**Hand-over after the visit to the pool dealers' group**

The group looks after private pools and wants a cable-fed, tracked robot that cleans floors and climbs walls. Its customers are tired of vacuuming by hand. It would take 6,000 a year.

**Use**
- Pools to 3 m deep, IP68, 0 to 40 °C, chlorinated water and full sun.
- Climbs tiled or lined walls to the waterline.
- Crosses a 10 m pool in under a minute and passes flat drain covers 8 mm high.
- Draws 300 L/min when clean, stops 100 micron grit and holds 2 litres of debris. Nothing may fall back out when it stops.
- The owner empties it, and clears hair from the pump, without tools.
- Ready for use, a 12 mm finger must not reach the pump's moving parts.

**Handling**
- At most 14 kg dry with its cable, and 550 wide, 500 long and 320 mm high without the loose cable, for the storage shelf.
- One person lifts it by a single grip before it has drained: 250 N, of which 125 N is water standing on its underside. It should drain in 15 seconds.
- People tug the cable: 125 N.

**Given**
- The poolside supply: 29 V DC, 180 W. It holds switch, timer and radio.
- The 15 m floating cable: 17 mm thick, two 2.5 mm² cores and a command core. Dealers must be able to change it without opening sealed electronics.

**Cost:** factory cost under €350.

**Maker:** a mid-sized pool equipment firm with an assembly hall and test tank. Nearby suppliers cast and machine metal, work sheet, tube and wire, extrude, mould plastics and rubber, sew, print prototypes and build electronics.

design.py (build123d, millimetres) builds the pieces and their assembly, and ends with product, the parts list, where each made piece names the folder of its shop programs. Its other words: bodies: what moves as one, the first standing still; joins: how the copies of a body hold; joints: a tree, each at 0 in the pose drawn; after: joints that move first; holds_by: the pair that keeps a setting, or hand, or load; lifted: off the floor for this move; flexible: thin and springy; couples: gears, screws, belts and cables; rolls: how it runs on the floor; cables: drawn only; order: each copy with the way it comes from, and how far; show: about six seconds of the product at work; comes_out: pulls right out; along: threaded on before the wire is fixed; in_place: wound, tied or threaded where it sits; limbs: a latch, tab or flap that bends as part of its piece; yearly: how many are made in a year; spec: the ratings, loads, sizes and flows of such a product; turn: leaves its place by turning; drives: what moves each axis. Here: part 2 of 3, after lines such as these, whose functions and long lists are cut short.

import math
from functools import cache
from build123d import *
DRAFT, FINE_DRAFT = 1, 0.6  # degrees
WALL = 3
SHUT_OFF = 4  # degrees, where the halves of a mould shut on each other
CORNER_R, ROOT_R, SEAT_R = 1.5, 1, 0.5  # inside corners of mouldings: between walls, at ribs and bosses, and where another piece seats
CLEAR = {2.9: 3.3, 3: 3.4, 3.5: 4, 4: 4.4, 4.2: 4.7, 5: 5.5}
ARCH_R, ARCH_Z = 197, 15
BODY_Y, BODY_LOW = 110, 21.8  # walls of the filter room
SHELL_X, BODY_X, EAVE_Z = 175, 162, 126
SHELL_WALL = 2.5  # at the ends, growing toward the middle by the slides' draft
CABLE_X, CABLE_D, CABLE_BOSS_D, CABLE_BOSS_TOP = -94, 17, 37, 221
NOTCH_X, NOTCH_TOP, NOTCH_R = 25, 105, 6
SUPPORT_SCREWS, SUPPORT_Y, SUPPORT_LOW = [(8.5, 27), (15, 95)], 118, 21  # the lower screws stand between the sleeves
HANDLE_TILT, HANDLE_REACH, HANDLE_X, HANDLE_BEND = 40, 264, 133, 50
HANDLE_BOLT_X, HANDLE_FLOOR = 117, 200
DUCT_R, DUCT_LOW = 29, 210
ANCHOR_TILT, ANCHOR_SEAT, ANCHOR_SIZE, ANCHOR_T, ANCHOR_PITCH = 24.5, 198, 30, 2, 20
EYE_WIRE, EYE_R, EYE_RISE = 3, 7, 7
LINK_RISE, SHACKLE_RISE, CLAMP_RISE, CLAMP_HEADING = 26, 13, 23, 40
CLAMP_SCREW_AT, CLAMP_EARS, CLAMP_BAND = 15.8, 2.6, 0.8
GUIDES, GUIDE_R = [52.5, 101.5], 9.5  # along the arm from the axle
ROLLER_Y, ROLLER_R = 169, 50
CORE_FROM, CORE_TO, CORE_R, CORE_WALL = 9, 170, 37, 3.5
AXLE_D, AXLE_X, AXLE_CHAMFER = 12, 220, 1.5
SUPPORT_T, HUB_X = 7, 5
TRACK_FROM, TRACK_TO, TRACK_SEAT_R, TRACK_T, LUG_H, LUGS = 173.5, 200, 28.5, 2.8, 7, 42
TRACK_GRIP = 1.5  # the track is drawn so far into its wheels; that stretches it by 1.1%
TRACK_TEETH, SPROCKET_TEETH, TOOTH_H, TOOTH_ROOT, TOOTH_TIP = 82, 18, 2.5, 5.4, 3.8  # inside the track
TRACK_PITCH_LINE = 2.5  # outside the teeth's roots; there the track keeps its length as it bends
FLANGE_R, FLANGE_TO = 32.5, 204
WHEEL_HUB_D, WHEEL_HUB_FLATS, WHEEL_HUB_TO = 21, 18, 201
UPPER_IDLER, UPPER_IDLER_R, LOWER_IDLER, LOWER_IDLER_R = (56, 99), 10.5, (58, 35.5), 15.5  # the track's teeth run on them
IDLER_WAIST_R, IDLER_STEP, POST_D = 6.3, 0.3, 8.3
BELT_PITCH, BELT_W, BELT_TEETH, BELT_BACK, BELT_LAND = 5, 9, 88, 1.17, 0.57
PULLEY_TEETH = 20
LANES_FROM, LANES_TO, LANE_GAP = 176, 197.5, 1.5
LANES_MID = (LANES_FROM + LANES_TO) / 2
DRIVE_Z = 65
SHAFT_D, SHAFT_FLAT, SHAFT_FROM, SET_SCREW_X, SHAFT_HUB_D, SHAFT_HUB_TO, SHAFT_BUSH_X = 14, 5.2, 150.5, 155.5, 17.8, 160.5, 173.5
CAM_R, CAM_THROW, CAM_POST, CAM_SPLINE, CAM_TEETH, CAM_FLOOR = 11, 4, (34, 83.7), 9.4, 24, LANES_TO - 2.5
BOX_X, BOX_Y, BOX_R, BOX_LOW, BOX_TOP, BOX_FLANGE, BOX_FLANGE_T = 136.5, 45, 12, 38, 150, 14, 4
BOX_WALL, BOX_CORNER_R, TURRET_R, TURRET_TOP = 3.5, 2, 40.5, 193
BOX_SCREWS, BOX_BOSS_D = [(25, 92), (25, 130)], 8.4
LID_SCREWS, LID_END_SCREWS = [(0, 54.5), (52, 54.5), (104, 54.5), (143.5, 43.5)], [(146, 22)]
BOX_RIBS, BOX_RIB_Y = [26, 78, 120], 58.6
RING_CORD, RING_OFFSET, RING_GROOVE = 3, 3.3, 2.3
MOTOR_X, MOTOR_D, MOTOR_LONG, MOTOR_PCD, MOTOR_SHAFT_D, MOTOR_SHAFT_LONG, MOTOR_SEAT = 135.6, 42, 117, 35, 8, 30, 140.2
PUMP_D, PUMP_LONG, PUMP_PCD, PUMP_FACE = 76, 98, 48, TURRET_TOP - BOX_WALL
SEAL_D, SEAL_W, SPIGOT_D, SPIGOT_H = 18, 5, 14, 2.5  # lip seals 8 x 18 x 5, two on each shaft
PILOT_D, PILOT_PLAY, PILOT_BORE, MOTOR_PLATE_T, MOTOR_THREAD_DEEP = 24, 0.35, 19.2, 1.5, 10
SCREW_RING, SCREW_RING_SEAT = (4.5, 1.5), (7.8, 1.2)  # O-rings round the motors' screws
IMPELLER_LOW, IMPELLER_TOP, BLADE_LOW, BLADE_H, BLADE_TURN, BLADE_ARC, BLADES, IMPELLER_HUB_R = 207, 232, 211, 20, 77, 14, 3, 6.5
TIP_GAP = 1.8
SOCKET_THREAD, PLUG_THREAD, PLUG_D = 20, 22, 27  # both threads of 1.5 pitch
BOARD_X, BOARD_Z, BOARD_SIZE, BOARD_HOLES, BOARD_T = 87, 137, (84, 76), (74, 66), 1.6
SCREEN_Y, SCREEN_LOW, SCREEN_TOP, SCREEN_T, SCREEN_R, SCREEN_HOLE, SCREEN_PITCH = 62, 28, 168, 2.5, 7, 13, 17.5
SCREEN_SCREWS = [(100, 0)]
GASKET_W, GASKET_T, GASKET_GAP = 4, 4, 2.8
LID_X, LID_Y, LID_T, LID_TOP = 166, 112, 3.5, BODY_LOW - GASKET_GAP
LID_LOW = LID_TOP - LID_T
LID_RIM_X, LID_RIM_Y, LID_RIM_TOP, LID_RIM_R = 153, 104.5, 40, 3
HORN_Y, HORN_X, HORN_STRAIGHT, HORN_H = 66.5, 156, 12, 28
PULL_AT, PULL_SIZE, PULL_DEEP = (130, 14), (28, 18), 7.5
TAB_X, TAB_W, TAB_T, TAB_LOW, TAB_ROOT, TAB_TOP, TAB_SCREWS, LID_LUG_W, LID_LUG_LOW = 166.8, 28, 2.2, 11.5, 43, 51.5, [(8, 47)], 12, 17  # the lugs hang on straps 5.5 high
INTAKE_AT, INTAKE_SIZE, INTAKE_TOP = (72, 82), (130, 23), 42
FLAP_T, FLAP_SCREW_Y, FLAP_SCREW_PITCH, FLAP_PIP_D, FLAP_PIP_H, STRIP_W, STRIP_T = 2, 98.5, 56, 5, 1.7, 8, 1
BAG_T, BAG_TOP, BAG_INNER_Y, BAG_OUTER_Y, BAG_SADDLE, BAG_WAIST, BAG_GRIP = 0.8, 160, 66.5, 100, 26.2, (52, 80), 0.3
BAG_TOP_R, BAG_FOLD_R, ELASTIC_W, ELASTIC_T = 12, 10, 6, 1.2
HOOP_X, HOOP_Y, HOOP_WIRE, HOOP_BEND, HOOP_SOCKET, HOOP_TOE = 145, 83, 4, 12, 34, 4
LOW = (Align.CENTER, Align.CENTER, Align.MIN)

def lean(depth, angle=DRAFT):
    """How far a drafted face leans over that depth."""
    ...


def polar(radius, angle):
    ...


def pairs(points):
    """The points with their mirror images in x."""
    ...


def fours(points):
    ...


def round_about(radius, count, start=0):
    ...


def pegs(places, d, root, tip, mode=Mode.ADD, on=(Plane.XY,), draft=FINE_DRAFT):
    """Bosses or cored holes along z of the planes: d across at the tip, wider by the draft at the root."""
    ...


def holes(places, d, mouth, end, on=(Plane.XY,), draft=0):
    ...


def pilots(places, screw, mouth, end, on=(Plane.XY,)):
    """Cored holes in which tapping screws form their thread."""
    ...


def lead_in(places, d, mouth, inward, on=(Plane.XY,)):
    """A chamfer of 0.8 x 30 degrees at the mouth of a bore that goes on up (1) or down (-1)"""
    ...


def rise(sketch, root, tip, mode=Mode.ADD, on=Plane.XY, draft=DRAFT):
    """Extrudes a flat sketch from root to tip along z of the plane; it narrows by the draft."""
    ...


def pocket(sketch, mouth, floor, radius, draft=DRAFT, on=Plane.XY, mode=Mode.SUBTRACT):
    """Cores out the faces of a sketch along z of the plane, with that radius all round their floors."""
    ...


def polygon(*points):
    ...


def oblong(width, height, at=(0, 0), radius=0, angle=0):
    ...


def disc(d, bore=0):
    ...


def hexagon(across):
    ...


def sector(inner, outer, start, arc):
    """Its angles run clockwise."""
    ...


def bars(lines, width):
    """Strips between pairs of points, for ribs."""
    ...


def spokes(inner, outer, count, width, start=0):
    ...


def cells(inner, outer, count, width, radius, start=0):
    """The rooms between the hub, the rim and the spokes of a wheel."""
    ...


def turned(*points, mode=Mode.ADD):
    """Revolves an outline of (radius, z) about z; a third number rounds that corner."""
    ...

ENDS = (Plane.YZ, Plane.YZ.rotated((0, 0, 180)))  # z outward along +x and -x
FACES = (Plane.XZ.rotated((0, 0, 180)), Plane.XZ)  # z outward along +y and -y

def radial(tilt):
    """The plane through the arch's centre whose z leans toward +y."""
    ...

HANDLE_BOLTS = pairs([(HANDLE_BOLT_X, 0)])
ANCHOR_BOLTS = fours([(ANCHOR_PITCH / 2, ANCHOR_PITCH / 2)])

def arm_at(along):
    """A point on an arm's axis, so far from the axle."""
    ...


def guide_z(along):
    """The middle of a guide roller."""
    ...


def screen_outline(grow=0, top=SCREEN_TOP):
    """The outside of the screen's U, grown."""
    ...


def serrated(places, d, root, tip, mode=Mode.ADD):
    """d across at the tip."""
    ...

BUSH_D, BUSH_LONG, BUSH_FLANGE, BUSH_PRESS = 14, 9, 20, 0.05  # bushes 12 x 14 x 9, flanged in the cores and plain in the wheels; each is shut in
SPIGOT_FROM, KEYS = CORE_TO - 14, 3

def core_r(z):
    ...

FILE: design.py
def make_roller_core():
    web, bore = CORE_FROM + 4, CORE_R - CORE_WALL
    with BuildPart() as core:
        turned((core_r(CORE_FROM), CORE_FROM), (CORE_R, CORE_TO), (bore + 0.5, CORE_TO), (bore, CORE_TO - 0.8), (core_r(web + WALL) - CORE_WALL, web + WALL), (0, web + WALL), (0, web),
               (core_r(web) - CORE_WALL + 0.1, web), (core_r(CORE_FROM) - CORE_WALL + 0.3, CORE_FROM))
        pegs([(0, 0)], BUSH_FLANGE, web, HUB_X)
        turned((23.9, web), (24.1, HUB_X + 1), (25.9, HUB_X + 1), (26.1, web))  # the ring that shows between the rollers
        rise(spokes(9, 25, 12, 1.8), web, HUB_X + 2, draft=FINE_DRAFT)
        for angle in range(0, 360, 360 // KEYS):  # keys for the wheel
            loft([Plane.XY.offset(z) * Rot(0, 0, angle) * oblong(long, wide, (core_r(z) - 1.5 - long / 2, 0)).face() for z, long, wide in ((web + 1, 3.8, 4.3), (CORE_TO - 3, 3.7, 1.3))])
        holes([(0, 0)], BUSH_D - BUSH_PRESS, HUB_X, web + WALL)
        lead_in([(0, 0)], BUSH_D - BUSH_PRESS, HUB_X, 1)
        holes(round_about(29, 2 * KEYS, 30), 4, web, web + WALL)  # flood and drain the core
    return core.part


def pitch_r(teeth):
    return teeth * BELT_PITCH / (2 * math.pi)


def teeth_outline(teeth, shrink=0):
    """An HTD 5M pulley, with a groove on +y."""
    r, edges = pitch_r(teeth) - BELT_LAND - shrink, []
    half, waist, deep = math.degrees((1.95 + shrink) / r), math.degrees((1.5 + shrink) / (r - 1.25)), 1.25
    for k in range(teeth):
        at, step = 90 + k * 360 / teeth, 360 / teeth
        p = [polar(*place) for place in ((r, at - half), (r - deep, at - waist), (r - 2.15, at), (r - deep, at + waist), (r, at + half), (r, at + step / 2), (r, at + step - half))]
        edges += [Edge.make_line(*p[:2]), Edge.make_three_point_arc(*p[1:4]), Edge.make_line(*p[3:5]), Edge.make_three_point_arc(*p[4:])]
    return Face(Wire(edges))


def toothed(root, tip):
    """One belt's lane; it has the standard's size in its middle."""
    slip = lean(tip - root, FINE_DRAFT) / 2
    loft([Pos(0, 0, root) * teeth_outline(PULLEY_TEETH, -slip), Pos(0, 0, tip) * teeth_outline(PULLEY_TEETH, slip)], ruled=True)


LEDGE_R, LANES_HALF = TRACK_SEAT_R - TOOTH_H, (LANES_TO - LANES_FROM) / 2  # the track's teeth run on a ledge at each edge
RING_GATE_R = 11.6  # the wheel ring is gated on the pulley's end, beside a flat of its bore


def gate_pockets(mouth, inward):
    """They clear the stub of the wheel ring's gate, whichever way the ring is put on"""
    holes(round_about(RING_GATE_R, 2, 90), 3.4, mouth, mouth + 0.7 * inward, draft=10)


def wheel_hub(z, grow=0):
    """The section of the wheel's hub at z, with its two flats."""
    grow += 2 * math.copysign(lean(z - LANES_MID, FINE_DRAFT), LANES_MID - z)
    return disc(WHEEL_HUB_D + grow) & oblong(2 * WHEEL_HUB_D, WHEEL_HUB_FLATS + grow)


def make_wheel():
    """Keyed into a roller core; its hub carries the wheel ring, the flange and a bush."""
    web, bore, seat = TRACK_FROM - 0.5, CORE_R - CORE_WALL + 0.03, WHEEL_HUB_TO - BUSH_LONG
    with BuildPart() as wheel:
        slip = lean(CORE_TO - SPIGOT_FROM, FINE_DRAFT)
        turned((bore - slip - 2.2, SPIGOT_FROM), (bore - slip - 0.6, SPIGOT_FROM), (bore - slip, SPIGOT_FROM + 1), (bore, CORE_TO, SEAT_R), (CORE_R - 1.5, CORE_TO), (CORE_R - 1.55, web), (LEDGE_R, web, SEAT_R),
               (LEDGE_R - 0.05, LANES_FROM), (0, LANES_FROM), (0, web), (LEDGE_R - 2.5, web, CORNER_R), (LEDGE_R - 2, CORE_TO, CORNER_R), (bore - 2.7, CORE_TO, CORNER_R))
        rise(wheel_hub(LANES_FROM), LANES_FROM, WHEEL_HUB_TO, draft=FINE_DRAFT)
        fillet(wheel.faces().filter_by(Plane.XY).sort_by(Axis.Z)[-2].inner_wires()[0].edges(), SEAT_R)
        gate_pockets(LANES_FROM, -1)
        holes([(0, 0)], BUSH_D, web, seat - 1.5, draft=FINE_DRAFT)
        holes([(0, 0)], AXLE_D + 0.6, seat, web)
        holes([(0, 0)], AXLE_D + 0.6, seat - 1.5, seat - 0.7, draft=40)
        holes([(0, 0)], BUSH_D - BUSH_PRESS, WHEEL_HUB_TO, seat)
        lead_in([(0, 0)], BUSH_D - BUSH_PRESS, WHEEL_HUB_TO, -1)
        rise(spokes(CORE_R - 8, CORE_R, KEYS, 2.1), SPIGOT_FROM - 1, CORE_TO - 2, Mode.SUBTRACT, draft=FINE_DRAFT)
    return wheel.part


def make_wheel_ring():
    """A pulley in one lane and the track's sprocket in the other; it is turned over for the other belt"""
    back, end, floor = -LANE_GAP / 2, LANES_HALF - 0.1, LEDGE_R - 0.2
    root, tip = TOOTH_ROOT / 2 + 0.3, TOOTH_TIP / 2 + 0.25
    with BuildSketch() as sprocket:
        Circle(TRACK_SEAT_R)
        with PolarLocations(0, SPROCKET_TEETH):
            add(polygon((-tip, floor), (tip, floor), (root, TRACK_SEAT_R), (-root, TRACK_SEAT_R)), mode=Mode.SUBTRACT)
    with BuildPart() as ring:
        toothed(back, -end)
        rise(sprocket.sketch, back, end, draft=FINE_DRAFT)
        pocket(cells(WHEEL_HUB_D / 2 + 2.5, floor - 2, 6, 1.8, CORNER_R, 10), end, back + 2.5, 1.2)
        for side in (1, -1):
            rise(wheel_hub(LANES_MID - end, 0.15), side * end, 0, Mode.SUBTRACT, draft=FINE_DRAFT)
            rise(wheel_hub(LANES_MID - end, 1), side * end, side * (end - 1), Mode.SUBTRACT, draft=30)  # lead-in, clear of the hub's root
    return ring.part


FLANGE_WEB = LANES_TO + WALL


def make_wheel_flange():
    """A cap, pushed on the wheel's hub and shut in by the cover."""
    bore, boss, face = AXLE_D / 2 + 0.4, WHEEL_HUB_D / 2 + 2, FLANGE_TO + 1
    with BuildPart() as flange:
        turned((bore, LANES_TO), (LEDGE_R - 0.05, LANES_TO), (LEDGE_R, TRACK_TO + 0.3), (FLANGE_R, TRACK_TO + 0.3), (FLANGE_R - 0.05, FLANGE_TO - 1), (FLANGE_R - 1, FLANGE_TO), (FLANGE_R - 2.7, FLANGE_TO),
               (FLANGE_R - 3.2, FLANGE_WEB + 1.8), (LEDGE_R - 1.5, FLANGE_WEB + 1.8), (LEDGE_R - 2.5, FLANGE_WEB), (boss, FLANGE_WEB), (boss - 0.1, FLANGE_TO - 1), (boss - 3, face), (bore + 0.1, face))
        rise(spokes(boss - 1, FLANGE_R - 2, 6, 1.6, 30), FLANGE_WEB - 0.1, FLANGE_TO - 1.2)
        rise(wheel_hub(LANES_TO, -0.03), LANES_TO, WHEEL_HUB_TO, Mode.SUBTRACT, draft=FINE_DRAFT)
        rise(wheel_hub(LANES_TO, 0.8), LANES_TO, LANES_TO + 0.8, Mode.SUBTRACT, draft=30)
        gate_pockets(LANES_TO, 1)
    return flange.part


class Loop:
    """A band round wheels (x, y, radius), listed counter-clockwise; it starts where it leaves the first. A negative radius presses on its back."""

    def __init__(self, *wheels):
        self.wheels, pairs_ = wheels, list(zip(wheels, wheels[1:] + wheels[:1]))
        self.normals = [math.atan2(b[1] - a[1], b[0] - a[0]) - math.acos((a[2] - b[2]) / math.dist(a[:2], b[:2])) for a, b in pairs_]
        self.runs = [math.sqrt(math.dist(a[:2], b[:2]) ** 2 - (a[2] - b[2]) ** 2) for a, b in pairs_]
        self.wraps = [(after - before) % math.copysign(math.tau, b[2]) for before, after, (_, b) in zip(self.normals, self.normals[1:] + self.normals[:1], pairs_)]
        self.legs = [(a, b, n, run, wrap * b[2]) for (a, b), n, run, wrap in zip(pairs_, self.normals, self.runs, self.wraps)]
        self.length = sum(run + arc for *_, run, arc in self.legs)

    def at(self, s, out=0):
        """The point s along the band and so far outside it."""
        s %= self.length
        for a, b, n, run, arc in self.legs:
            if s <= run:
                return a[0] + (a[2] + out) * math.cos(n) - s * math.sin(n), a[1] + (a[2] + out) * math.sin(n) + s * math.cos(n)
            if s <= run + arc + 1e-6:
                n += (s - run) / b[2]
                return b[0] + (b[2] + out) * math.cos(n), b[1] + (b[2] + out) * math.sin(n)
            s -= run + arc

    def wire(self, out=0):
        s, edges = 0, []
        for *_, run, arc in self.legs:
            edges += [Edge.make_line(self.at(s, out), self.at(s + run, out)), Edge.make_three_point_arc(*[self.at(s + run + f * arc, out) for f in (0, 0.5, 1)])]
            s += run + arc
        return Wire(edges)


TRACK_WHEELS = [(*LOWER_IDLER, LOWER_IDLER_R + TOOTH_H), (ROLLER_Y, ROLLER_R, TRACK_SEAT_R), (*UPPER_IDLER, UPPER_IDLER_R + TOOTH_H)]


def track_loop(out):
    """The track's way, so far outside the seats of its wheels."""
    return Loop(*[(side * x, y, r + out) for side in (1, -1) for x, y, r in TRACK_WHEELS[::side]])


TRACK_LOOP, PITCH_LOOP = track_loop(TRACK_T / 2), track_loop(TRACK_PITCH_LINE - TRACK_GRIP)  # the lugs are spaced along the first, the teeth along the second
TRACK_STEP = PITCH_LOOP.length / TRACK_TEETH


def make_track():
    """Round lugs outside, and teeth inside by which both wheel rings drive it; stretched on, it has the pitch of their sprockets."""
    def at(s, out):
        return TRACK_LOOP.at(s - LOWER_IDLER[0], out - TRACK_T / 2)

    pitch, edges = TRACK_LOOP.length / LUGS, []
    for k in range(LUGS):
        p = [at((k + 0.5 + f) * pitch, out) for f, out in ((-0.4, TRACK_T), (-0.33, LUG_H - 2), (-0.2, LUG_H - 0.6), (0, LUG_H), (0.2, LUG_H - 0.6), (0.33, LUG_H - 2), (0.4, TRACK_T), (0.6, TRACK_T))]
        edges += [*(Edge.make_three_point_arc(*p[i:i + 3]) for i in (0, 2, 4)), Edge.make_line(p[6], p[7])]
    tooth = [(-TOOTH_ROOT / 2, 0), (-TOOTH_TIP / 2, TOOTH_H), (TOOTH_TIP / 2, TOOTH_H), (TOOTH_ROOT / 2, 0)]
    inside = [PITCH_LOOP.at((k + 0.5) * TRACK_STEP + along - LOWER_IDLER[0], -TRACK_PITCH_LINE - deep) for k in range(TRACK_TEETH) for along, deep in tooth]
    with BuildPart() as track:
        rise(Face(Wire(edges), [Wire.make_polygon(inside)]), TRACK_FROM, TRACK_TO, draft=0)
    return track.part


CAM_POSTS = pairs([CAM_POST])
BELT_LOOP = Loop((0, 0, pitch_r(PULLEY_TEETH)), (ROLLER_Y, ROLLER_R - DRIVE_Z, pitch_r(PULLEY_TEETH)), (CAM_POST[0] + CAM_THROW, CAM_POST[1] - DRIVE_Z, -CAM_R - BELT_BACK))
BELT_STEP = BELT_LOOP.length / BELT_TEETH
BELT_PHASE = (math.pi / 2 - BELT_LOOP.normals[0]) % math.tau * pitch_r(PULLEY_TEETH) % BELT_STEP


def wheel_phase():
    """How far a wheel is turned when its ring meshes with both belt and track."""
    belt = math.degrees(BELT_LOOP.normals[0] + (BELT_PHASE - BELT_LOOP.runs[0]) % BELT_STEP / pitch_r(PULLEY_TEETH)) - 90
    middle = PITCH_LOOP.runs[0] + PITCH_LOOP.legs[0][-1] / 2 + LOWER_IDLER[0]
    x, y = PITCH_LOOP.at((middle // TRACK_STEP + 0.5) * TRACK_STEP - LOWER_IDLER[0])
    track = math.degrees(math.atan2(y - ROLLER_R, x - ROLLER_Y)) - 90
    return min((belt + k * 360 / PULLEY_TEETH for k in range(PULLEY_TEETH // 2)), key=lambda angle: abs(math.remainder(angle - track, 360 / SPROCKET_TEETH)))


def make_timing_belt():
    tooth = [(-1.55, 0), (-1.2, 1.1), (-0.5, 1.75), (0.5, 1.75), (1.2, 1.1), (1.55, 0)]
    inside = [BELT_LOOP.at(BELT_PHASE + k * BELT_STEP + along, -BELT_LAND - deep) for k in range(BELT_TEETH) for along, deep in tooth]
    with BuildPart() as belt:
        rise(Face(BELT_LOOP.wire(BELT_BACK), [Wire.make_polygon(inside)]), -BELT_W / 2, BELT_W / 2, draft=0)
    return belt.part


def make_belt_tensioner():
    """An eccentric slipper on a serrated post; it takes up 0.1 to 2.2 of belt in steps under 0.3, and is drawn at the 0.7 that a belt of true length needs"""
    with BuildSketch() as hollow:
        with Locations((CAM_THROW, 0)):
            Circle(CAM_R - 2.1)
        Circle(CAM_SPLINE / 2 + 2, mode=Mode.SUBTRACT)
        fillet(hollow.vertices().filter_by(lambda v: abs(v.Y) > 1 and v.X < 0), 1.5)
    with BuildPart() as cam:
        pegs([(CAM_THROW, 0)], 2 * CAM_R - lean(LANES_TO - LANES_FROM, FINE_DRAFT), LANES_FROM, LANES_TO)
        pocket(hollow.sketch, LANES_FROM, CAM_FLOOR, ROOT_R, FINE_DRAFT)
        serrated([(0, 0)], CAM_SPLINE - 0.2, LANES_FROM, CAM_FLOOR, Mode.SUBTRACT)
        holes([(0, 0)], CLEAR[3.5], LANES_TO, CAM_FLOOR)
    return cam.part


def flatted(d, flat):
    """A round with a flat on +y."""
    return disc(d) - oblong(d, d, (0, flat + d / 2))


def make_drive_pulley():
    """Two lanes with a flange between them"""
    with BuildPart() as pulley:
        pegs([(0, 0)], 2 * pitch_r(PULLEY_TEETH) + 5, LANES_MID - LANE_GAP / 2, LANES_MID + LANE_GAP / 2, draft=3)
        for side, end in ((-1, LANES_FROM), (1, LANES_TO)):
            toothed(LANES_MID + side * LANE_GAP / 2, end)
            rise(disc(SHAFT_D + 8.8, SHAFT_D + 4.4) - spokes(5, SHAFT_D, 6, 2), end, LANES_MID + side * 1.5, Mode.SUBTRACT)
        for end in (LANES_FROM, LANES_TO):
            rise(flatted(SHAFT_D + 0.3, SHAFT_FLAT + 0.15), end, LANES_MID, Mode.SUBTRACT, draft=0.5)
    return pulley.part


IDLER_HALF, IDLER_WALL = (TRACK_TO - TRACK_FROM) / 2 - 0.1, 2


def make_upper_idler():
    """Lifts the track's upper run. Each side has a rim, a hub and six spokes"""
    r, bore, slip = UPPER_IDLER_R, POST_D / 2 + 0.1, lean(IDLER_HALF, FINE_DRAFT)
    with BuildPart() as idler:
        for side in (1, -1):
            end, face = side * IDLER_HALF, side * IDLER_WALL / 2
            turned((bore, 0), (r, 0), (r - slip, end), (r - IDLER_WALL + slip, end), (r - IDLER_WALL, face), (bore + IDLER_WALL, face), (bore + IDLER_WALL - slip, end), (bore + slip, end))
            rise(spokes(bore + 1, r - 1, 6, 1.5), 0, end - side, draft=FINE_DRAFT)
    return idler.part


def make_lower_idler():
    """A spool that presses the track's lower run down over its width; a belt passes through its groove"""
    r, bore, slip, flare = LOWER_IDLER_R, POST_D / 2 + 0.1, lean(IDLER_HALF, FINE_DRAFT), lean(LOWER_IDLER_R - IDLER_WAIST_R)
    with BuildPart() as idler:
        turned((bore + slip, -IDLER_HALF), (r - 0.05, -IDLER_HALF), (r, -LANES_HALF - flare), (IDLER_WAIST_R, -LANES_HALF, ROOT_R), (IDLER_WAIST_R, -IDLER_STEP - flare, ROOT_R),
               (r, -IDLER_STEP), (r - slip, IDLER_HALF), (bore + slip, IDLER_HALF), (bore, -IDLER_STEP))
        pocket(cells(bore + IDLER_WALL - slip, r - IDLER_WALL + slip, 6, 1.3, CORNER_R), IDLER_HALF, IDLER_WALL - IDLER_STEP, ROOT_R, FINE_DRAFT)
    return idler.part


PULLEY_THREAD, SET_THREAD, AXLE_THREAD, THREAD_DEEP = 5, 5, 4, 12.5
SHAFT_TO, SOCKET_END = LANES_TO - 0.3, MOTOR_X + MOTOR_SHAFT_LONG


def make_drive_shaft():
    """Couples a gearmotor to its pulley; it is pushed home on the motor shaft's end"""
    with BuildPart() as shaft:
        pegs([(0, 0)], SHAFT_D - 0.05, SHAFT_FROM, SHAFT_TO, draft=0)
        pegs([(0, 0)], SHAFT_HUB_D, SHAFT_FROM, SHAFT_HUB_TO, draft=0)
        rims = shaft.edges().filter_by(GeomType.CIRCLE)
        chamfer(rims.filter_by(lambda rim: rim.radius > SHAFT_D / 2) + rims.group_by(Axis.Z)[-1], 0.5)
        holes([(0, 0)], MOTOR_SHAFT_D + 0.02, SHAFT_FROM, SOCKET_END)
        holes([(0, 0)], PULLEY_THREAD, SHAFT_TO, SHAFT_TO - THREAD_DEEP)
        rise(oblong(SHAFT_D, 4, (0, SHAFT_FLAT + 2)), LANES_FROM, SHAFT_TO, Mode.SUBTRACT, draft=0)
        holes([(0, SET_SCREW_X)], SET_THREAD, -SHAFT_HUB_D, 0, (Plane.XZ,))
    return shaft.part


def make_axle():
    """Bright bar, chamfered and tapped at both ends. A screw in its cross hole keeps it from sliding and turning"""
    with BuildPart() as axle:
        Cylinder(AXLE_D / 2, 2 * AXLE_X)
        chamfer(axle.edges().filter_by(GeomType.CIRCLE), AXLE_CHAMFER)
        for side in (1, -1):
            holes([(0, 0)], AXLE_THREAD, side * AXLE_X, side * (AXLE_X - THREAD_DEEP))
        holes([(0, 0)], CLEAR[3.5], AXLE_D, -AXLE_D, (Plane.XZ,))
    return axle.part


SUPPORT_TOP, SUPPORT_NOSE_R, SUPPORT_HUB = NOTCH_TOP - 1.5, 19, HUB_X - 1.8
AXLE_LOCK = 17  # from the axle down to the head of its screw


@cache
def support_outline():
    with BuildSketch() as sketch:
        with BuildLine():
            upper, lower = [(ROLLER_Y + x, ROLLER_R + y) for x, y in (polar(SUPPORT_NOSE_R, 42), polar(SUPPORT_NOSE_R, -75))]
            Polyline(upper, (141, SUPPORT_TOP), (SUPPORT_Y + 1, SUPPORT_TOP), (SUPPORT_Y + 1, SUPPORT_LOW), lower)
            ThreePointArc(lower, (ROLLER_Y + SUPPORT_NOSE_R, ROLLER_R), upper)
        make_face()
        fillet(sketch.vertices().group_by(Axis.Y)[-1].sort_by(Axis.X)[-1], 15)
    return sketch.sketch


def make_centre_support():
    """Drawn like the sides: x runs along the cleaner, y up, z along the axle."""
    (bar_x, low), (_, high) = SUPPORT_SCREWS
    with BuildPart() as support:
        for side in (1, -1):
            rise(support_outline(), 0, side * SUPPORT_T / 2)
            rise(offset(support_outline(), -2.5, mode=Mode.PRIVATE), side * SUPPORT_T, side * 1.4, Mode.SUBTRACT)
            pegs([(ROLLER_Y, ROLLER_R)], AXLE_D + 6, 0, side * SUPPORT_HUB)
            for y0, y1, half in ((SUPPORT_LOW, low + 6, bar_x + 4.2), (high - 16, SUPPORT_TOP, NOTCH_X - 3)):  # feet
                rise(oblong(WALL + 0.3, y1 - y0, (SUPPORT_Y + WALL / 2, (y0 + y1) / 2)), 0, side * half, draft=FINE_DRAFT)
        split(bisect_by=Plane.YZ.offset(SUPPORT_Y + 0.1))
        pegs([(ROLLER_Y, 0)], SUPPORT_T - 0.4, -ROLLER_R, AXLE_LOCK - ROLLER_R, on=(Plane.XZ,), draft=0)
        holes([(ROLLER_Y, 0)], SUPPORT_T + 1, -SUPPORT_LOW, AXLE_LOCK - ROLLER_R, (Plane.XZ,), DRAFT)
        pilots([(ROLLER_Y, 0)], 3.5, AXLE_LOCK - ROLLER_R, -ROLLER_R, (Plane.XZ,))
        holes([(ROLLER_Y, ROLLER_R)], AXLE_D + 0.12, -HUB_X, HUB_X)
        holes([(y, side * x) for x, y in SUPPORT_SCREWS for side in (1, -1)], CLEAR[4.2], SUPPORT_Y, SUPPORT_Y + WALL + 1, (Plane.YZ,))
    return support.part


# ---- Sealed motor unit

def box_plan(grow=0):
    return oblong(2 * (BOX_X + grow), 2 * (BOX_Y + grow), radius=BOX_R + grow)


MOTOR_SCREWS = [(x, DRIVE_Z + y) for x, y in round_about(MOTOR_PCD / 2, 4, 45)]
PUMP_SCREWS = round_about(PUMP_PCD / 2, 4, 45)
BOARD_POSTS = [(BOARD_X + x, y) for x, y in fours([(BOARD_HOLES[0] / 2, BOARD_HOLES[1] / 2)])]
SEAL_FROM, PUMP_SEAL_FROM, SEAL_BORE = MOTOR_X + SPIGOT_H + 0.3, PUMP_FACE + SPIGOT_H + 0.3, 2 * SEAL_W + 1
ALL_LID_SCREWS = fours(LID_SCREWS + LID_END_SCREWS)


@cache
def box_skin(wall):
    """The room in the box, grown by wall."""
    with BuildPart() as skin:
        rise(box_plan(wall), BOX_LOW, BOX_TOP - BOX_WALL + wall)
        fillet(skin.edges().group_by(Axis.Z)[-1], 2 + wall)
        pegs([(0, 0)], 2 * (TURRET_R - 1 + wall), BOX_TOP - 10, PUMP_FACE + wall, draft=DRAFT)
        fillet(skin.edges().group_by(Axis.Z)[-1], 1 + wall)
    return skin.part


def make_motor_box():
    drive, land = [(0, DRIVE_Z)], MOTOR_SCREWS[0][0]
    with BuildPart() as box:
        add(box_skin(BOX_WALL))
        fillet([edge for edge in box.faces().filter_by(GeomType.CONE).sort_by(Axis.Z)[-1].edges() if edge.center().Z < BOX_TOP + 1], BOX_CORNER_R)  # the turret's foot
        rise(box_plan(BOX_FLANGE), BOX_LOW, BOX_LOW + BOX_FLANGE_T)
        fillet(box.edges(Select.NEW), BOX_CORNER_R)
        for face in FACES:  # ribs against the water's pressure; they also back the screen
            for x, _ in pairs([(x, 0) for x in BOX_RIBS]):
                ends = [(BOX_LOW + 1, 3.6, BOX_RIB_Y), (BOX_TOP - 7, 1.5, BOX_RIB_Y - lean(BOX_TOP - BOX_LOW, FINE_DRAFT))]
                loft([Pos(x, 0, z) * oblong(wide, out - BOX_Y + 1, (0, face.z_dir.Y * (out + BOX_Y - 1) / 2)).face() for z, wide, out in ends])
        fillet([edge for edge in box.edges() if abs(edge.center().X) < BOX_X - BOX_R and abs(edge.center().Y) < BOX_Y + BOX_WALL and edge.bounding_box().size.Z > BOX_TOP / 2], ROOT_R)
        pegs(fours(LID_SCREWS), 7, BOX_LOW + 1, BOX_LOW + 13)
        fillet(box.edges(Select.NEW), SEAT_R)
        pegs(pairs(BOX_SCREWS), BOX_BOSS_D, BOX_X - 1, BODY_X, on=ENDS)
        fillet(box.edges(Select.NEW), CORNER_R)
        for end in ENDS:
            for x, y in pairs([at[::-1] for at in LID_END_SCREWS]):
                rise(oblong(7, 14, (x, BOX_LOW + 7.5), 2), BOX_X, y + 3.5, on=end)
            rise(oblong(MOTOR_PCD + 1, MOTOR_PCD + 1, drive[0], 5), BOX_X, MOTOR_SEAT, on=end)
        pegs(drive, PILOT_D, BOX_X, BODY_X, on=ENDS)  # holds the seals, and its end centres in the end plate
        pegs([(0, 0)], PILOT_D, PUMP_FACE, PUMP_SEAL_FROM + SEAL_BORE)
        add(box_skin(0), mode=Mode.SUBTRACT)
        for end in ENDS:
            top = DRIVE_Z + 20
            for x in (land, -land):  # lands that set each gearmotor square
                side = polygon((MOTOR_X, DRIVE_Z - 19), (BOX_X + 1, DRIVE_Z - 19), (BOX_X + 1, top), (BOX_X, top + 12), (MOTOR_X - 0.1, top + 12), (MOTOR_X, top))
                rise(side, x - 5, x + 5, on=Plane((0, 0, 0), x_dir=end.z_dir, z_dir=-end.x_dir), draft=0)
            rise(oblong(7.4, PILOT_D / 2, (0, DRIVE_Z + PILOT_D / 2)), BODY_X, SHAFT_FROM + 1, Mode.SUBTRACT, end)  # for the set screw's key
        pegs(BOARD_POSTS, 6, BOX_TOP - 1, BOARD_Z)
        pilots(BOARD_POSTS, 2.9, BOARD_Z, BOX_TOP - BOX_WALL)
        pilots(ALL_LID_SCREWS, 3.5, BOX_LOW, BOX_LOW + 13)
        pilots(pairs(BOX_SCREWS), 4.2, BODY_X, BOX_X + 3, ENDS)
        holes(drive, PILOT_BORE, BODY_X, SEAL_FROM + SEAL_BORE, ENDS, FINE_DRAFT)
        for on, at, screws, face, seat, shoulder in ((ENDS, drive, MOTOR_SCREWS, MOTOR_X, MOTOR_SEAT, SEAL_FROM), ((Plane.XY,), [(0, 0)], PUMP_SCREWS, PUMP_FACE, TURRET_TOP, PUMP_SEAL_FROM)):
            holes(at, SPIGOT_D, shoulder, face - 1, on)
            holes(at, SEAL_D, shoulder + SEAL_BORE, shoulder, on)
            lead_in(at, SEAL_D, shoulder + SEAL_BORE, -1, on)
            holes(screws, CLEAR[4], seat, face - 1, on)
            holes(screws, SCREW_RING_SEAT[0], seat, seat - SCREW_RING_SEAT[1], on)
        holes([(CABLE_X, 0)], SOCKET_THREAD + 0.2, BOX_TOP, BOX_TOP - BOX_WALL)
    return box.part


def motor_plate(pcd):
    """Gives the bonded seals a metal face, and spreads the screws' force on the box at about 10 MPa."""
    with BuildPart() as plate:
        rise(oblong(plate_size(pcd), plate_size(pcd), radius=5), 0, MOTOR_PLATE_T, draft=0)
        holes([(0, 0)], PILOT_D + 1, 0, MOTOR_PLATE_T)
        holes(round_about(pcd / 2, 4, 45), CLEAR[4], 0, MOTOR_PLATE_T)
    return plate.part


def plate_size(pcd):
    return round(pcd / math.sqrt(2) + 10)


def make_gearmotor_plate():
    return motor_plate(MOTOR_PCD)


def make_pump_plate():
    return motor_plate(PUMP_PCD)


BOX_LID_LOW = BOX_LOW - 4

def make_box_lid():
    with BuildPart() as lid:
        rise(box_plan(BOX_FLANGE), BOX_LOW, BOX_LID_LOW)
        rise(box_plan(RING_OFFSET + 2) - box_plan(RING_OFFSET - 2), BOX_LOW, BOX_LOW - RING_GROOVE, Mode.SUBTRACT, draft=0)
        rise(box_plan(-0.4), BOX_LOW, BOX_LOW + 4, draft=3)  # lip that locates it
        rise(box_plan(-3), BOX_LOW + 4, BOX_LOW - 0.5, Mode.SUBTRACT)
        rise(bars([((x, 2 - BOX_Y), (x, BOX_Y - 2)) for x in range(-100, 101, 40)], 2.2), BOX_LOW - 1, BOX_LOW + 3.5)
        holes(ALL_LID_SCREWS, CLEAR[3.5], BOX_LOW, BOX_LID_LOW)
        pegs(pairs(SCREEN_SCREWS), 6.4, BOX_LOW - 1, BOX_LID_LOW + 9.5)
        pilots(pairs(SCREEN_SCREWS), 2.9, BOX_LID_LOW, BOX_LID_LOW + 7.7)  # blind
    return lid.part


def make_lid_o_ring():
    with BuildPart() as ring:
        path = box_plan(RING_OFFSET).wire()
        with BuildSketch(Plane(path @ 0, z_dir=path % 0)):
            Circle(RING_CORD / 2)
        sweep(path=path)
    return ring.part


def motor_case(d, long, pcd):
    """A round motor behind z = 0, with a spigot and four M4 holes."""
    with BuildPart() as case:
        pegs([(0, 0)], d, 0, -long, draft=0)
        chamfer(case.edges().filter_by(GeomType.CIRCLE), 1)
        for z in (-0.1 * long, -0.38 * long, -0.88 * long):  # joints of the end shields
            rise(disc(d + 1, d - 1), z, z - 0.8, Mode.SUBTRACT, draft=0)
        pegs([(0, 0)], SPIGOT_D - 0.1, 0, SPIGOT_H, draft=0)
        holes(round_about(pcd / 2, 4, 45), 4, 0, -MOTOR_THREAD_DEEP)
        holes([(0, 0)], MOTOR_SHAFT_D + 0.1, SPIGOT_H, -20)
    return case.part


def make_gearmotor():
    with BuildPart() as motor:
        add(motor_case(MOTOR_D, MOTOR_LONG, MOTOR_PCD))
        with Locations((0, MOTOR_D / 2, 7 - MOTOR_LONG)):
            Box(16, 6, 7)  # plug of the motor and its Hall sensors
    return motor.part


def make_gearmotor_shaft():
    with BuildPart() as shaft:
        pegs([(0, 0)], MOTOR_SHAFT_D, -20, MOTOR_SHAFT_LONG, draft=0)
        chamfer(shaft.edges().group_by(Axis.Z)[-1], 0.6)
        r, end = MOTOR_SHAFT_D / 2, MOTOR_SHAFT_LONG
        rise(polygon((r - 1, end), (r - 1, end - 13), (r, end - 15.5), (r, end)), -r, r, Mode.SUBTRACT, Plane.YZ, 0)  # the flat runs out in a ramp for the seals' lips
    return shaft.part


def make_pump_motor():
    with BuildPart() as motor:
        add(motor_case(PUMP_D, PUMP_LONG, PUMP_PCD))
        with Locations((PUMP_D / 2 - 2, 0, 7 - PUMP_LONG)):
            Box(6, 14, 7)  # lead outlet
    return motor.part


IMPELLER_SHAFT_D, IMPELLER_FLAT, PUMP_TIP, IMPELLER_HEAD, BLADE_BLUNT = 6, 2.5, IMPELLER_LOW + 10, IMPELLER_LOW + 13, 6.5


def make_pump_shaft():
    shoulder, tip = IMPELLER_LOW - PUMP_FACE, PUMP_TIP - PUMP_FACE
    with BuildPart() as shaft:
        turned((0, -20), (MOTOR_SHAFT_D / 2, -20), (MOTOR_SHAFT_D / 2, shoulder - 3.5), (IMPELLER_SHAFT_D / 2, shoulder - 0.5), (0, shoulder - 0.5))  # a taper leads the seals' lips on
        rise(flatted(IMPELLER_SHAFT_D, IMPELLER_FLAT), shoulder - 0.5, tip, draft=0)
        holes([(0, 0)], 3, tip, tip - 10)
    return shaft.part


def helicoid(face):
    return Solid.extrude_linear_with_rotation(Pos(0, 0, BLADE_LOW) * face, (0, 0, BLADE_LOW), (0, 0, BLADE_H), -BLADE_TURN)


def blade_plan(outer):
    """What a blade covers along the axis; it ends in blunt edges."""
    return Solid.extrude(Pos(0, 0, BLADE_LOW) * sector(IMPELLER_HUB_R - 1.2, outer, BLADE_BLUNT, BLADE_TURN + BLADE_ARC - 2 * BLADE_BLUNT), (0, 0, BLADE_H))


def under_blade(outer):
    """The room under a blade; its end falls at a slant from the blade's upper edge."""
    high = BLADE_H * (1 - BLADE_BLUNT / BLADE_TURN)
    slant = Plane.YZ.offset(IMPELLER_HUB_R - 1) * polygon((0, BLADE_LOW), (0, BLADE_LOW + high), (-lean(high, SHUT_OFF), BLADE_LOW))
    fall = Solid.extrude(slant, (outer - IMPELLER_HUB_R, 0, 0)).rotate(Axis.Z, BLADE_BLUNT - BLADE_TURN - BLADE_ARC)
    return (helicoid(sector(2, outer + 1, BLADE_ARC / 2, BLADE_TURN + 30)) & blade_plan(outer)) + fall


def make_impeller():
    """Three blades of 94 pitch, counter-clockwise seen from above: about 360 L/min and 17 N at 2800 rpm. It seats on the shaft's end. Under each blade the hub's draft turns round."""
    with BuildPart() as foot:
        pegs([(0, 0)], 2 * IMPELLER_HUB_R + 0.6, IMPELLER_TOP, BLADE_LOW)
        add(under_blade(DUCT_R), mode=Mode.INTERSECT)
    with BuildPart() as impeller:
        for end in (IMPELLER_LOW, IMPELLER_TOP):
            pegs([(0, 0)], 2 * (IMPELLER_HUB_R - lean(end - BLADE_LOW, FINE_DRAFT)), BLADE_LOW, end)
        with PolarLocations(0, BLADES):
            add(helicoid(sector(IMPELLER_HUB_R - 0.8, DUCT_R - TIP_GAP, 0, BLADE_ARC)) & blade_plan(DUCT_R))
            add(foot.part)
        rise(flatted(IMPELLER_SHAFT_D + 0.25, IMPELLER_FLAT + 0.13), IMPELLER_LOW, PUMP_TIP, Mode.SUBTRACT, draft=0.55)
        holes([(0, 0)], 6.2, IMPELLER_TOP, IMPELLER_HEAD, draft=FINE_DRAFT)
        holes([(0, 0)], CLEAR[3], IMPELLER_HEAD, PUMP_TIP)
    return impeller.part


def make_shaft_seal():
    """8 x 18 x 5, with a short lip for pressure; its open side faces the water at +z."""
    r, out = MOTOR_SHAFT_D / 2, SEAL_D / 2
    with BuildPart() as seal:
        turned((out - 0.4, 0), (out, 0.7), (out, SEAL_W), (out - 1.4, SEAL_W), (out - 1.5, 1.6), (r + 2, 1.6), (r + 2.3, 4.5), (r + 1.4, 4.6), (r, 3.5), (r + 1, 1.6), (r, 0.7), (r, 0.3), (r + 1.5, 0))
    return seal.part


SOCKET_SEAT, SOCKET_TOP, SOCKET_BORE, SOCKET_BACK = 5, 16, 16, 14
PLUG_TOP, PLUG_RING_T = CABLE_BOSS_TOP + 4, 3


def make_cable_socket():
    """Its contacts are left out"""
    with BuildPart() as socket:
        turned((0, -SOCKET_BACK), (SOCKET_THREAD / 2, -SOCKET_BACK), (SOCKET_THREAD / 2, 1), (PLUG_THREAD / 2, 1), (PLUG_THREAD / 2, SOCKET_TOP), (0, SOCKET_TOP))
        rise(hexagon(PLUG_D), 1, SOCKET_SEAT - 1, draft=0)
        holes([(0, 0)], SOCKET_BORE, SOCKET_TOP, SOCKET_SEAT)
    return socket.part


def make_cable_plug():
    """Moulded on the cable; drawn in one with its hand-tight ring"""
    r, top, nose = PLUG_D / 2, PLUG_TOP - BOX_TOP, SOCKET_BORE / 2 - 0.1
    with BuildPart() as plug:
        turned((0, SOCKET_SEAT + 1), (nose - 0.6, SOCKET_SEAT + 1), (nose, SOCKET_SEAT + 2), (nose, SOCKET_TOP), (PLUG_THREAD / 2, SOCKET_TOP), (PLUG_THREAD / 2, SOCKET_SEAT + 2), (r, SOCKET_SEAT + 2), (r, 26),
               (r - 2, 26), (r - 2, top - 12), (r, top - 8), (r, top), (0, top))
        rise(spokes(r - 0.7, r + 1, 12, 2.5), SOCKET_SEAT + 2, 26, Mode.SUBTRACT, draft=0)
    return plug.part


def make_plug_ring():
    """Stretched on the plug; it lies on the shell's boss and closes the gap round the plug."""
    return washer(PLUG_D - 1, CABLE_BOSS_D - 1, PLUG_RING_T)


def nut(d, across, high):
    with BuildPart() as part:
        rise(hexagon(across), 0, high, draft=0)
        corner, cut = across / math.sqrt(3), 0.045 * across
        turned((d / 2, 0), (across / 2, 0), (corner, cut), (corner, high - cut), (across / 2, high), (d / 2, high), mode=Mode.INTERSECT)
    return part.part


def lock_nut(d, across, high, top):
    """ISO 10511, with its nylon collar."""
    with BuildPart() as part:
        add(nut(d, across, high))
        turned((d / 2, high), (0.47 * across, high), (0.4 * across, top), (d / 2, top))
    return part.part


def make_socket_nut():
    return nut(SOCKET_THREAD, 26, 6)


def make_board():
    with BuildPart() as board:
        rise(oblong(*BOARD_SIZE, radius=3), 0, BOARD_T, draft=0)
        holes(fours([(BOARD_HOLES[0] / 2, BOARD_HOLES[1] / 2)]), 3.2, 0, BOARD_T)
    return board.part


def make_desiccant():
    with BuildPart() as bag:
        Box(34, 14, 36, align=LOW)
        fillet(bag.edges(), 3)
    return bag.part


# ---- Filter

def screen_holes(count, first):
    columns = 17
    return Sketch([oblong(SCREEN_HOLE, SCREEN_HOLE, ((i - (columns - 1) / 2) * SCREEN_PITCH, first + k * SCREEN_PITCH)).face() for i in range(columns) for k in range(count)])


SCREEN_X, SCREEN_HEAD = BODY_X - 0.8, BOX_LID_LOW - SCREEN_T


def make_motor_screen():
    """Keeps the bag off the pump, and leans on the motor box's ribs under the suction; it comes out downward after two screws."""
    with BuildPart() as screen:
        rise(screen_outline() - screen_outline(-SCREEN_T, SCREEN_TOP + 1), -SCREEN_X, SCREEN_X, on=Plane.YZ, draft=0)
        rise(screen_holes(7, SCREEN_LOW + 20), -BODY_Y, BODY_Y, Mode.SUBTRACT, Plane.XZ, 0)
        rise(screen_holes(6, -2.5 * SCREEN_PITCH), SCREEN_LOW - 1, SCREEN_LOW + SCREEN_T + 1, Mode.SUBTRACT, draft=0)
        for at in pairs(SCREEN_SCREWS):
            rise(oblong(2 * SCREEN_PITCH, 2 * SCREEN_PITCH, (math.copysign(5.5 * SCREEN_PITCH, at[0]), 0)), SCREEN_LOW, SCREEN_LOW + SCREEN_T, draft=0)
        pegs(pairs(SCREEN_SCREWS), 12, SCREEN_LOW, BOX_LID_LOW, draft=DRAFT)
        holes(pairs(SCREEN_SCREWS), 7.4, SCREEN_LOW, SCREEN_HEAD, draft=DRAFT)
        holes(pairs(SCREEN_SCREWS), CLEAR[2.9], SCREEN_HEAD, BOX_LID_LOW)
    return screen.part


INTAKES = [(side * INTAKE_AT[0], side * INTAKE_AT[1]) for side in (1, -1)]
STRIP_HOLES = [(k * FLAP_SCREW_PITCH, 0) for k in (-1, 0, 1)]
FLAP_SCREWS = [(side * (INTAKE_AT[0] + x), side * FLAP_SCREW_Y) for side in (1, -1) for x, _ in STRIP_HOLES]


def make_bottom_lid():
    long, wide = INTAKE_SIZE
    rib, tip = BAG_SADDLE - 0.7, TAB_X + TAB_T + 0.2
    with BuildPart() as lid:
        rise(oblong(2 * LID_X, 2 * LID_Y, radius=4), LID_TOP, LID_TOP - 1)
        rise(oblong(2 * LID_X - 0.1, 2 * LID_Y - 0.1, radius=4), LID_TOP - 1, LID_LOW, draft=45)  # its edges ride over a drain cover
        rise(oblong(2 * LID_RIM_X, 2 * LID_RIM_Y, radius=LID_RIM_R), LID_TOP, LID_RIM_TOP, draft=FINE_DRAFT)
        rise(oblong(2 * LID_RIM_X - 4, 2 * LID_RIM_Y - 4, radius=1), LID_RIM_TOP, LID_TOP, Mode.SUBTRACT, draft=FINE_DRAFT)
        rise(oblong(2 * LID_X, 2 * BAG_INNER_Y + 3), LID_RIM_TOP, BAG_SADDLE - 0.2, Mode.SUBTRACT, draft=3)  # the rim passes under the screen
        rise(bars([((x, -55), (x, 55)) for x in range(-100, 101, 50)], 1.8), LID_TOP, rib - 0.5)
        rise(bars([((1 - LID_RIM_X, y), (LID_RIM_X - 1, y)) for y in (-55, 0, 55)], 1.8), LID_TOP, rib)
        for at in fours([PULL_AT]):  # finger pulls
            rise(oblong(PULL_SIZE[0] + 5, PULL_SIZE[1] + 5, at, 7.5), LID_TOP, rib + 0.2, draft=3)
            rise(oblong(*PULL_SIZE, at, 5), LID_LOW, LID_LOW + PULL_DEEP, Mode.SUBTRACT)
        for x, y in FLAP_SCREWS:
            rise(oblong(7, 9.4, (x, y + math.copysign(0.4, y)), 1), LID_TOP, INTAKE_TOP, draft=FINE_DRAFT)
        for at in INTAKES:
            rise(oblong(long + 5, wide + 5, at, 4.5), LID_TOP, INTAKE_TOP)
            rise(oblong(long + 1, wide + 1, at, 2.5), LID_LOW, INTAKE_TOP, Mode.SUBTRACT)
        pegs(FLAP_SCREWS, FLAP_PIP_D, INTAKE_TOP, INTAKE_TOP + FLAP_PIP_H)  # the strips seat on these, and squeeze the flaps 15%
        pilots(FLAP_SCREWS, 2.9, INTAKE_TOP + FLAP_PIP_H, INTAKE_TOP - 9)
        holes(FLAP_SCREWS, 3.4, LID_LOW, INTAKE_TOP - 11, draft=FINE_DRAFT)  # cored from below
        sockets = fours([(HOOP_X + 0.25, HOOP_Y)])  # the hoops' sprung legs press on their inner sides
        pegs(sockets, 2 * HOOP_WIRE, LID_TOP, HOOP_SOCKET)
        holes(sockets, HOOP_WIRE + 0.1, HOOP_SOCKET, LID_TOP, draft=FINE_DRAFT)
        lead_in(sockets, HOOP_WIRE + 0.4, HOOP_SOCKET, -1)
        for side in (1, -1):
            for y in (HORN_Y, -HORN_Y):  # horns centre it from 4 aside before its lugs meet the lock tabs
                steps = [(0, HORN_X, BODY_X - 0.3, 2.8), (HORN_STRAIGHT, HORN_X + 0.15, BODY_X - 0.45, 2.5), (HORN_H, HORN_X + 0.35, HORN_X + 1.7, 2.1)]
                loft([Pos(0, 0, LID_TOP + z) * oblong(x1 - x0, thick, (side * (x0 + x1) / 2, y)).face() for z, x0, x1, thick in steps], ruled=True)
            lug = [(LID_X - 4, LID_LOW), (LID_X - 0.5, LID_LOW), (TAB_X - 0.4, LID_LUG_LOW), (tip - 0.05, LID_LUG_LOW), (tip, LID_LUG_LOW + 0.6), (TAB_X + 0.2, LID_TOP + 1.4), (LID_X + 0.05, LID_TOP + 1.4), (LID_X, LID_TOP), (LID_X - 4, LID_TOP)]
            rise(polygon(*[(side * x, z) for x, z in lug]), -LID_LUG_W / 2, LID_LUG_W / 2, on=Plane.XZ, draft=0)
    return lid.part


def make_lid_gasket():
    """Seals the lid all round, takes up the tolerance of its latches, and throws a freed end 1.2 out. Drawn at its free height."""
    x, y = BODY_X - 0.2, BODY_Y - 3
    with BuildPart() as gasket:
        rise(oblong(2 * (x + GASKET_W), 2 * (y + GASKET_W), radius=4) - oblong(2 * x, 2 * y), LID_TOP, LID_TOP + GASKET_T, draft=0)
    return gasket.part


FLAP_FROM, FLAP_BACK = INTAKE_AT[1] - INTAKE_SIZE[1] / 2 - 2, 5.2


def make_intake_flap():
    """Rubber sheet, clamped along one edge; the flow lifts the rest at about 0.6 kPa."""
    wide = FLAP_SCREW_Y + FLAP_BACK - FLAP_FROM
    with BuildPart() as flap:
        rise(oblong(INTAKE_SIZE[0] + 4, wide, (0, FLAP_BACK - wide / 2), 4), 0, FLAP_T, draft=0)
        holes(STRIP_HOLES, FLAP_PIP_D + 0.2, 0, FLAP_T)
    return flap.part


def make_flap_strip():
    with BuildPart() as strip:
        rise(oblong(INTAKE_SIZE[0], STRIP_W, radius=2), 0, STRIP_T, draft=0)
        holes(STRIP_HOLES, CLEAR[2.9], 0, STRIP_T)
    return strip.part


BAG_X, BAG_HEM_Y = LID_RIM_X - BAG_GRIP, LID_RIM_Y - BAG_GRIP
# From the saddle under the screen over one lobe to the hem: the corners of the cloth's inner face, and their radii
BAG_CORNERS = [(BAG_INNER_Y, BAG_SADDLE, BAG_FOLD_R + BAG_T), (BAG_INNER_Y, BAG_TOP, BAG_TOP_R), (BAG_OUTER_Y, BAG_TOP, BAG_TOP_R), (BAG_OUTER_Y, BAG_WAIST[1], BAG_FOLD_R + BAG_T), (BAG_HEM_Y, BAG_WAIST[0], BAG_FOLD_R)]


def bag_section(grow=0):
    """Two lobes that stand either side of the screen."""
    with BuildSketch() as section:
        half = [at[:2] for at in BAG_CORNERS] + [(BAG_HEM_Y, LID_TOP - 5)]
        add(polygon(*reversed(half), *[(-y, z) for y, z in half]))
        for y, z, r in BAG_CORNERS:
            fillet([section.vertices().sort_by_distance((side * y, z, 0))[0] for side in (1, -1)], r)
        if grow:
            offset(amount=grow, kind=Kind.INTERSECTION)
        split(bisect_by=Plane.XZ.offset(-LID_TOP), keep=Keep.BOTTOM)
    return section.sketch


def make_filter_bag():
    """70 micron polyester cloth: one long panel, overlocked to two end panels; seam allowances are left out"""
    with BuildPart() as bag:
        rise(bag_section(BAG_T) - bag_section(), -BAG_X, BAG_X, on=Plane.YZ, draft=0)
    return bag.part


def make_filter_bag_end():
    with BuildPart() as panel:
        rise(bag_section(BAG_T), 0, BAG_T, draft=0)
    return panel.part


def make_bag_elastic():
    """Sewn round the hem, and stretched over the lid's rim."""
    x, y = BAG_X + BAG_T, BAG_HEM_Y + BAG_T
    with BuildPart() as band:
        rise(oblong(2 * (x + ELASTIC_T), 2 * (y + ELASTIC_T), radius=ELASTIC_T) - oblong(2 * x, 2 * y), LID_TOP + 0.5, LID_TOP + 0.5 + ELASTIC_W, draft=0)
    return band.part


def wire_along(path, d):
    with BuildPart() as wire:
        with BuildSketch(Plane(path @ 0, z_dir=path % 0)):
            Circle(d / 2)
        sweep(path=path)
    return wire.part


def hoop(half, high, bend, d):
    """An upright U of wire, with its ends on z = 0."""
    with BuildLine(Plane.XZ) as line:
        if bend < half:
            FilletPolyline((-half, 0), (-half, high), (half, high), (half, 0), radius=bend)
        else:
            Line((-half, 0), (-half, high - half))
            ThreePointArc((-half, high - half), (0, high), (half, high - half))
            Line((half, high - half), (half, 0))
    return wire_along(line.wire(), d)


HOOP_HIGH = BAG_TOP - LID_TOP - HOOP_WIRE / 2


def make_bag_support():
    """Each leg is bent HOOP_TOE degrees further than it sits."""
    return hoop(HOOP_X, HOOP_HIGH, HOOP_BEND, HOOP_WIRE)


# ---- Cable anchor

def make_anchor_plate():
    with BuildPart() as plate:
        rise(oblong(ANCHOR_SIZE, ANCHOR_SIZE, radius=2), 0, ANCHOR_T, draft=0)
        holes(ANCHOR_BOLTS, CLEAR[3], 0, ANCHOR_T)
        holes([(0, -EYE_R), (0, EYE_R)], EYE_WIRE + 0.1, 0, ANCHOR_T)
    return plate.part


def make_anchor_eye():
    return hoop(EYE_R, ANCHOR_T + EYE_RISE + EYE_R, EYE_R, EYE_WIRE)


def make_snap_link():
    """Pear-shaped, of 2.5 wire; the origin is the middle of the wire at its foot. Its gate is left out"""
    return wire_along(Plane.XZ * Loop((0, 7.5, 7.5), (0, LINK_RISE - 5, 5)).wire(), 2.5)


def make_shackle():
    """The bow; the origin is the middle of the wire at its foot."""
    with BuildPart() as shackle:
        add(Pos(0, 0, SHACKLE_RISE) * Rot(180, 0, 0) * hoop(6, SHACKLE_RISE, 6, 2.8))
        pegs([(0, SHACKLE_RISE)], 6.5, 4.4, 7.6, on=ENDS, draft=0)
        holes([(0, SHACKLE_RISE)], 3, -8, 8, ENDS[:1])
    return shackle.part


def make_shackle_pin():
    """It screws into one eye of the bow; drawn plain"""
    with BuildPart() as pin:
        pegs([(0, SHACKLE_RISE)], 3, -8, 7.6, on=ENDS[:1], draft=0)
        pegs([(0, SHACKLE_RISE)], 5, 7.6, 10, on=ENDS[:1], draft=0)
    return pin.part


def make_cable_clamp():
    """A steel band about y, whose two ears hang down; a screw draws them together."""
    r = CABLE_D / 2 + 1.5
    with BuildPart() as clamp:
        with BuildSketch(Plane.XZ):
            Circle(r + CLAMP_BAND)
            add(oblong(CLAMP_EARS, CLAMP_RISE + 4, (0, -CLAMP_RISE / 2 - 2)))
            Circle(r, mode=Mode.SUBTRACT)
            add(oblong(CLAMP_EARS - 2 * CLAMP_BAND, 2 * CLAMP_RISE, (0, -CLAMP_RISE)), mode=Mode.SUBTRACT)
        extrude(amount=4.5, both=True)
        holes([(0, -CLAMP_RISE), (0, -CLAMP_SCREW_AT)], 3.2, -3, 3, ENDS[:1])
    return clamp.part


def make_clamp_liner():
    with BuildPart() as liner:
        Cylinder(CABLE_D / 2 + 1.5, 12, rotation=(90, 0, 0))
        Cylinder(CABLE_D / 2 - 0.3, 12, rotation=(90, 0, 0), mode=Mode.SUBTRACT)  # presses into the jacket
    return liner.part


# ---- Standard parts

def pan_screw(d, long, head, high, point):
    with BuildPart() as screw:
        tip = [(0, -long), (0.1 * d, -long), (d / 2, 0.8 * d - long)] if point else [(0, -long), (0.39 * d, -long), (d / 2, 0.12 * d - long)]
        turned(*tip, (d / 2, 0), (head / 2, 0), (head / 2, 0.55 * high), (0.43 * head, 0.82 * high), (0.32 * head, high), (0, high))
        rise(oblong(0.5 * head, 0.22 * d) + oblong(0.22 * d, 0.5 * head), high, 0.35 * high, Mode.SUBTRACT, draft=0)
    return screw.part


def tapping(d, long):
    return pan_screw(d, long, 1.9 * d, 0.83 * d, True)


def machine_screw(d, long):
    return pan_screw(d, long, *{3: (5.6, 2.4), 4: (8, 3.1), 5: (9.5, 3.7)}[d], False)


def cap_screw(d, long):
    with BuildPart() as screw:
        head = 1.5 * d + 1
        turned((0, -long), (0.38 * d, -long), (d / 2, 0.12 * d - long), (d / 2, 0), (head / 2, 0), (head / 2, 0.9 * d), (0.45 * head, d), (0, d))
        rise(hexagon(d - 1), d, 0.45 * d, Mode.SUBTRACT, draft=0)
    return screw.part


SET_LONG = 6


def make_set_screw():
    with BuildPart() as screw:
        turned((0, -SET_LONG), (1.75, -SET_LONG), (SET_THREAD / 2, 0.75 - SET_LONG), (SET_THREAD / 2, -0.5), (2, 0), (0, 0))
        rise(hexagon(2.5), 0, -2, Mode.SUBTRACT, draft=0)
    return screw.part


def washer(bore, d, thick):
    with BuildPart() as part:
        turned((bore / 2, 0), (d / 2, 0), (d / 2, thick), (bore / 2, thick))
    return part.part


def bush(bore, d, long, flange):
    """Its flange stands on z = 0, and it reaches down."""
    with BuildPart() as part:
        turned((bore / 2 + 0.05, 1 - long), (d / 2 - 0.4, 1 - long), (d / 2, 1.8 - long), (d / 2, 0), (flange / 2, 0), (flange / 2, 1), (bore / 2 + 0.05, 1))
    return part.part


def plain_bush(bore, d, long):
    with BuildPart() as part:
        turned((bore / 2 + 0.05, -long), (d / 2 - 0.4, -long), (d / 2, 0.8 - long), (d / 2, 0), (bore / 2 + 0.05, 0))
    return part.part


def dowel(d, long):
    with BuildPart() as part:
        Cylinder(d / 2, long, align=LOW)
        chamfer(part.edges().filter_by(GeomType.CIRCLE), d / 10)
    return part.part


def o_ring(bore, cord):
    with BuildPart() as part:
        Torus((bore + cord) / 2, cord / 2)
    return part.part


# ---- Places

SIDES = [end.location for end in ENDS]  # +x, then -x
TURNS = [Rot(0, 0, 0), Rot(0, 0, 180)]
FLIP = Rot(180, 0, 0)
HANDLES = [turn * Plane((0, 0, ARCH_Z), x_dir=(1, 0, 0), z_dir=(0, *polar(1, 180 - HANDLE_TILT))).location for turn in TURNS]
ROLLERS = [side * Pos(way * ROLLER_Y, ROLLER_R) * Rot(0, 0, way * wheel_phase()) for side in SIDES for way in (1, -1)]
RINGS = [place * Pos(0, 0, LANES_MID) * Rot(0, 180 * (k % 2), 0) for k, place in enumerate(ROLLERS)]
DRIVES = [side * Pos(0, DRIVE_Z) for side in SIDES]
LANE = (LANE_GAP + BELT_W) / 2 + 0.4
BELTS = [drive * place for drive in DRIVES for place in (Pos(0, 0, LANES_MID - LANE), Pos(0, 0, LANES_MID + LANE) * Rot(0, 180, 0))]
UPPER_IDLERS, LOWER_IDLERS = [[side * Pos(x, y, LANES_MID) * Rot(0, 180 * (x < 0), 0) for side in SIDES for x, y in pairs([at])] for at in (UPPER_IDLER, LOWER_IDLER)]
GUIDE_PLACES = [side * Pos(x, y, guide_z(along)) * Rot(90, 0, 0) for side in SIDES for along in GUIDES for x, y in pairs([arm_at(along)])]
ANCHOR = radial(ANCHOR_TILT).location * Pos(0, 0, ANCHOR_SEAT)
LINK = Pos((ANCHOR * Pos(0, 0, ANCHOR_T + EYE_RISE)).position) * Pos(0, 0, EYE_R - 2.9) * Rot(0, 6, 0)
SHACKLE = LINK * Pos(0, 0, LINK_RISE - 3) * Rot(0, 0, CLAMP_HEADING + 90)
CLAMP = SHACKLE * Pos(0, 0, SHACKLE_RISE + CLAMP_RISE)
BOARD = Pos(BOARD_X, 0, BOARD_Z) * FLIP
FLAPS = [turn * Pos(INTAKE_AT[0], FLAP_SCREW_Y, INTAKE_TOP) for turn in TURNS]
CAMS = [side * Pos(x, y) * Rot(0, 0, 180 * (x < 0)) for side in SIDES for x, y in CAM_POSTS]
SOCKET = Pos(CABLE_X, 0, BOX_TOP)
CLAMP_SCREW = CLAMP * Pos(0, 0, -CLAMP_SCREW_AT) * Rot(0, 90, 0)
HANDLE_WASHER = ARCH_R - SHELL_WALL - lean(SHELL_X - HANDLE_BOLT_X, FINE_DRAFT) - 1.5
LEGS = [turn * radial(HANDLE_TILT).location * Pos(x, 0) for turn in TURNS for x, _ in HANDLE_BOLTS]


def spots(places, points, z, turn=Rot(0, 0, 0)):
    return [place * Pos(x, y, z) * turn for place in places for x, y in points]


if __name__ == "__main__":
    HERE = [Location()]
    MOTOR_SEATS = spots(SIDES, MOTOR_SCREWS, MOTOR_SEAT) + spots(HERE, PUMP_SCREWS, TURRET_TOP)
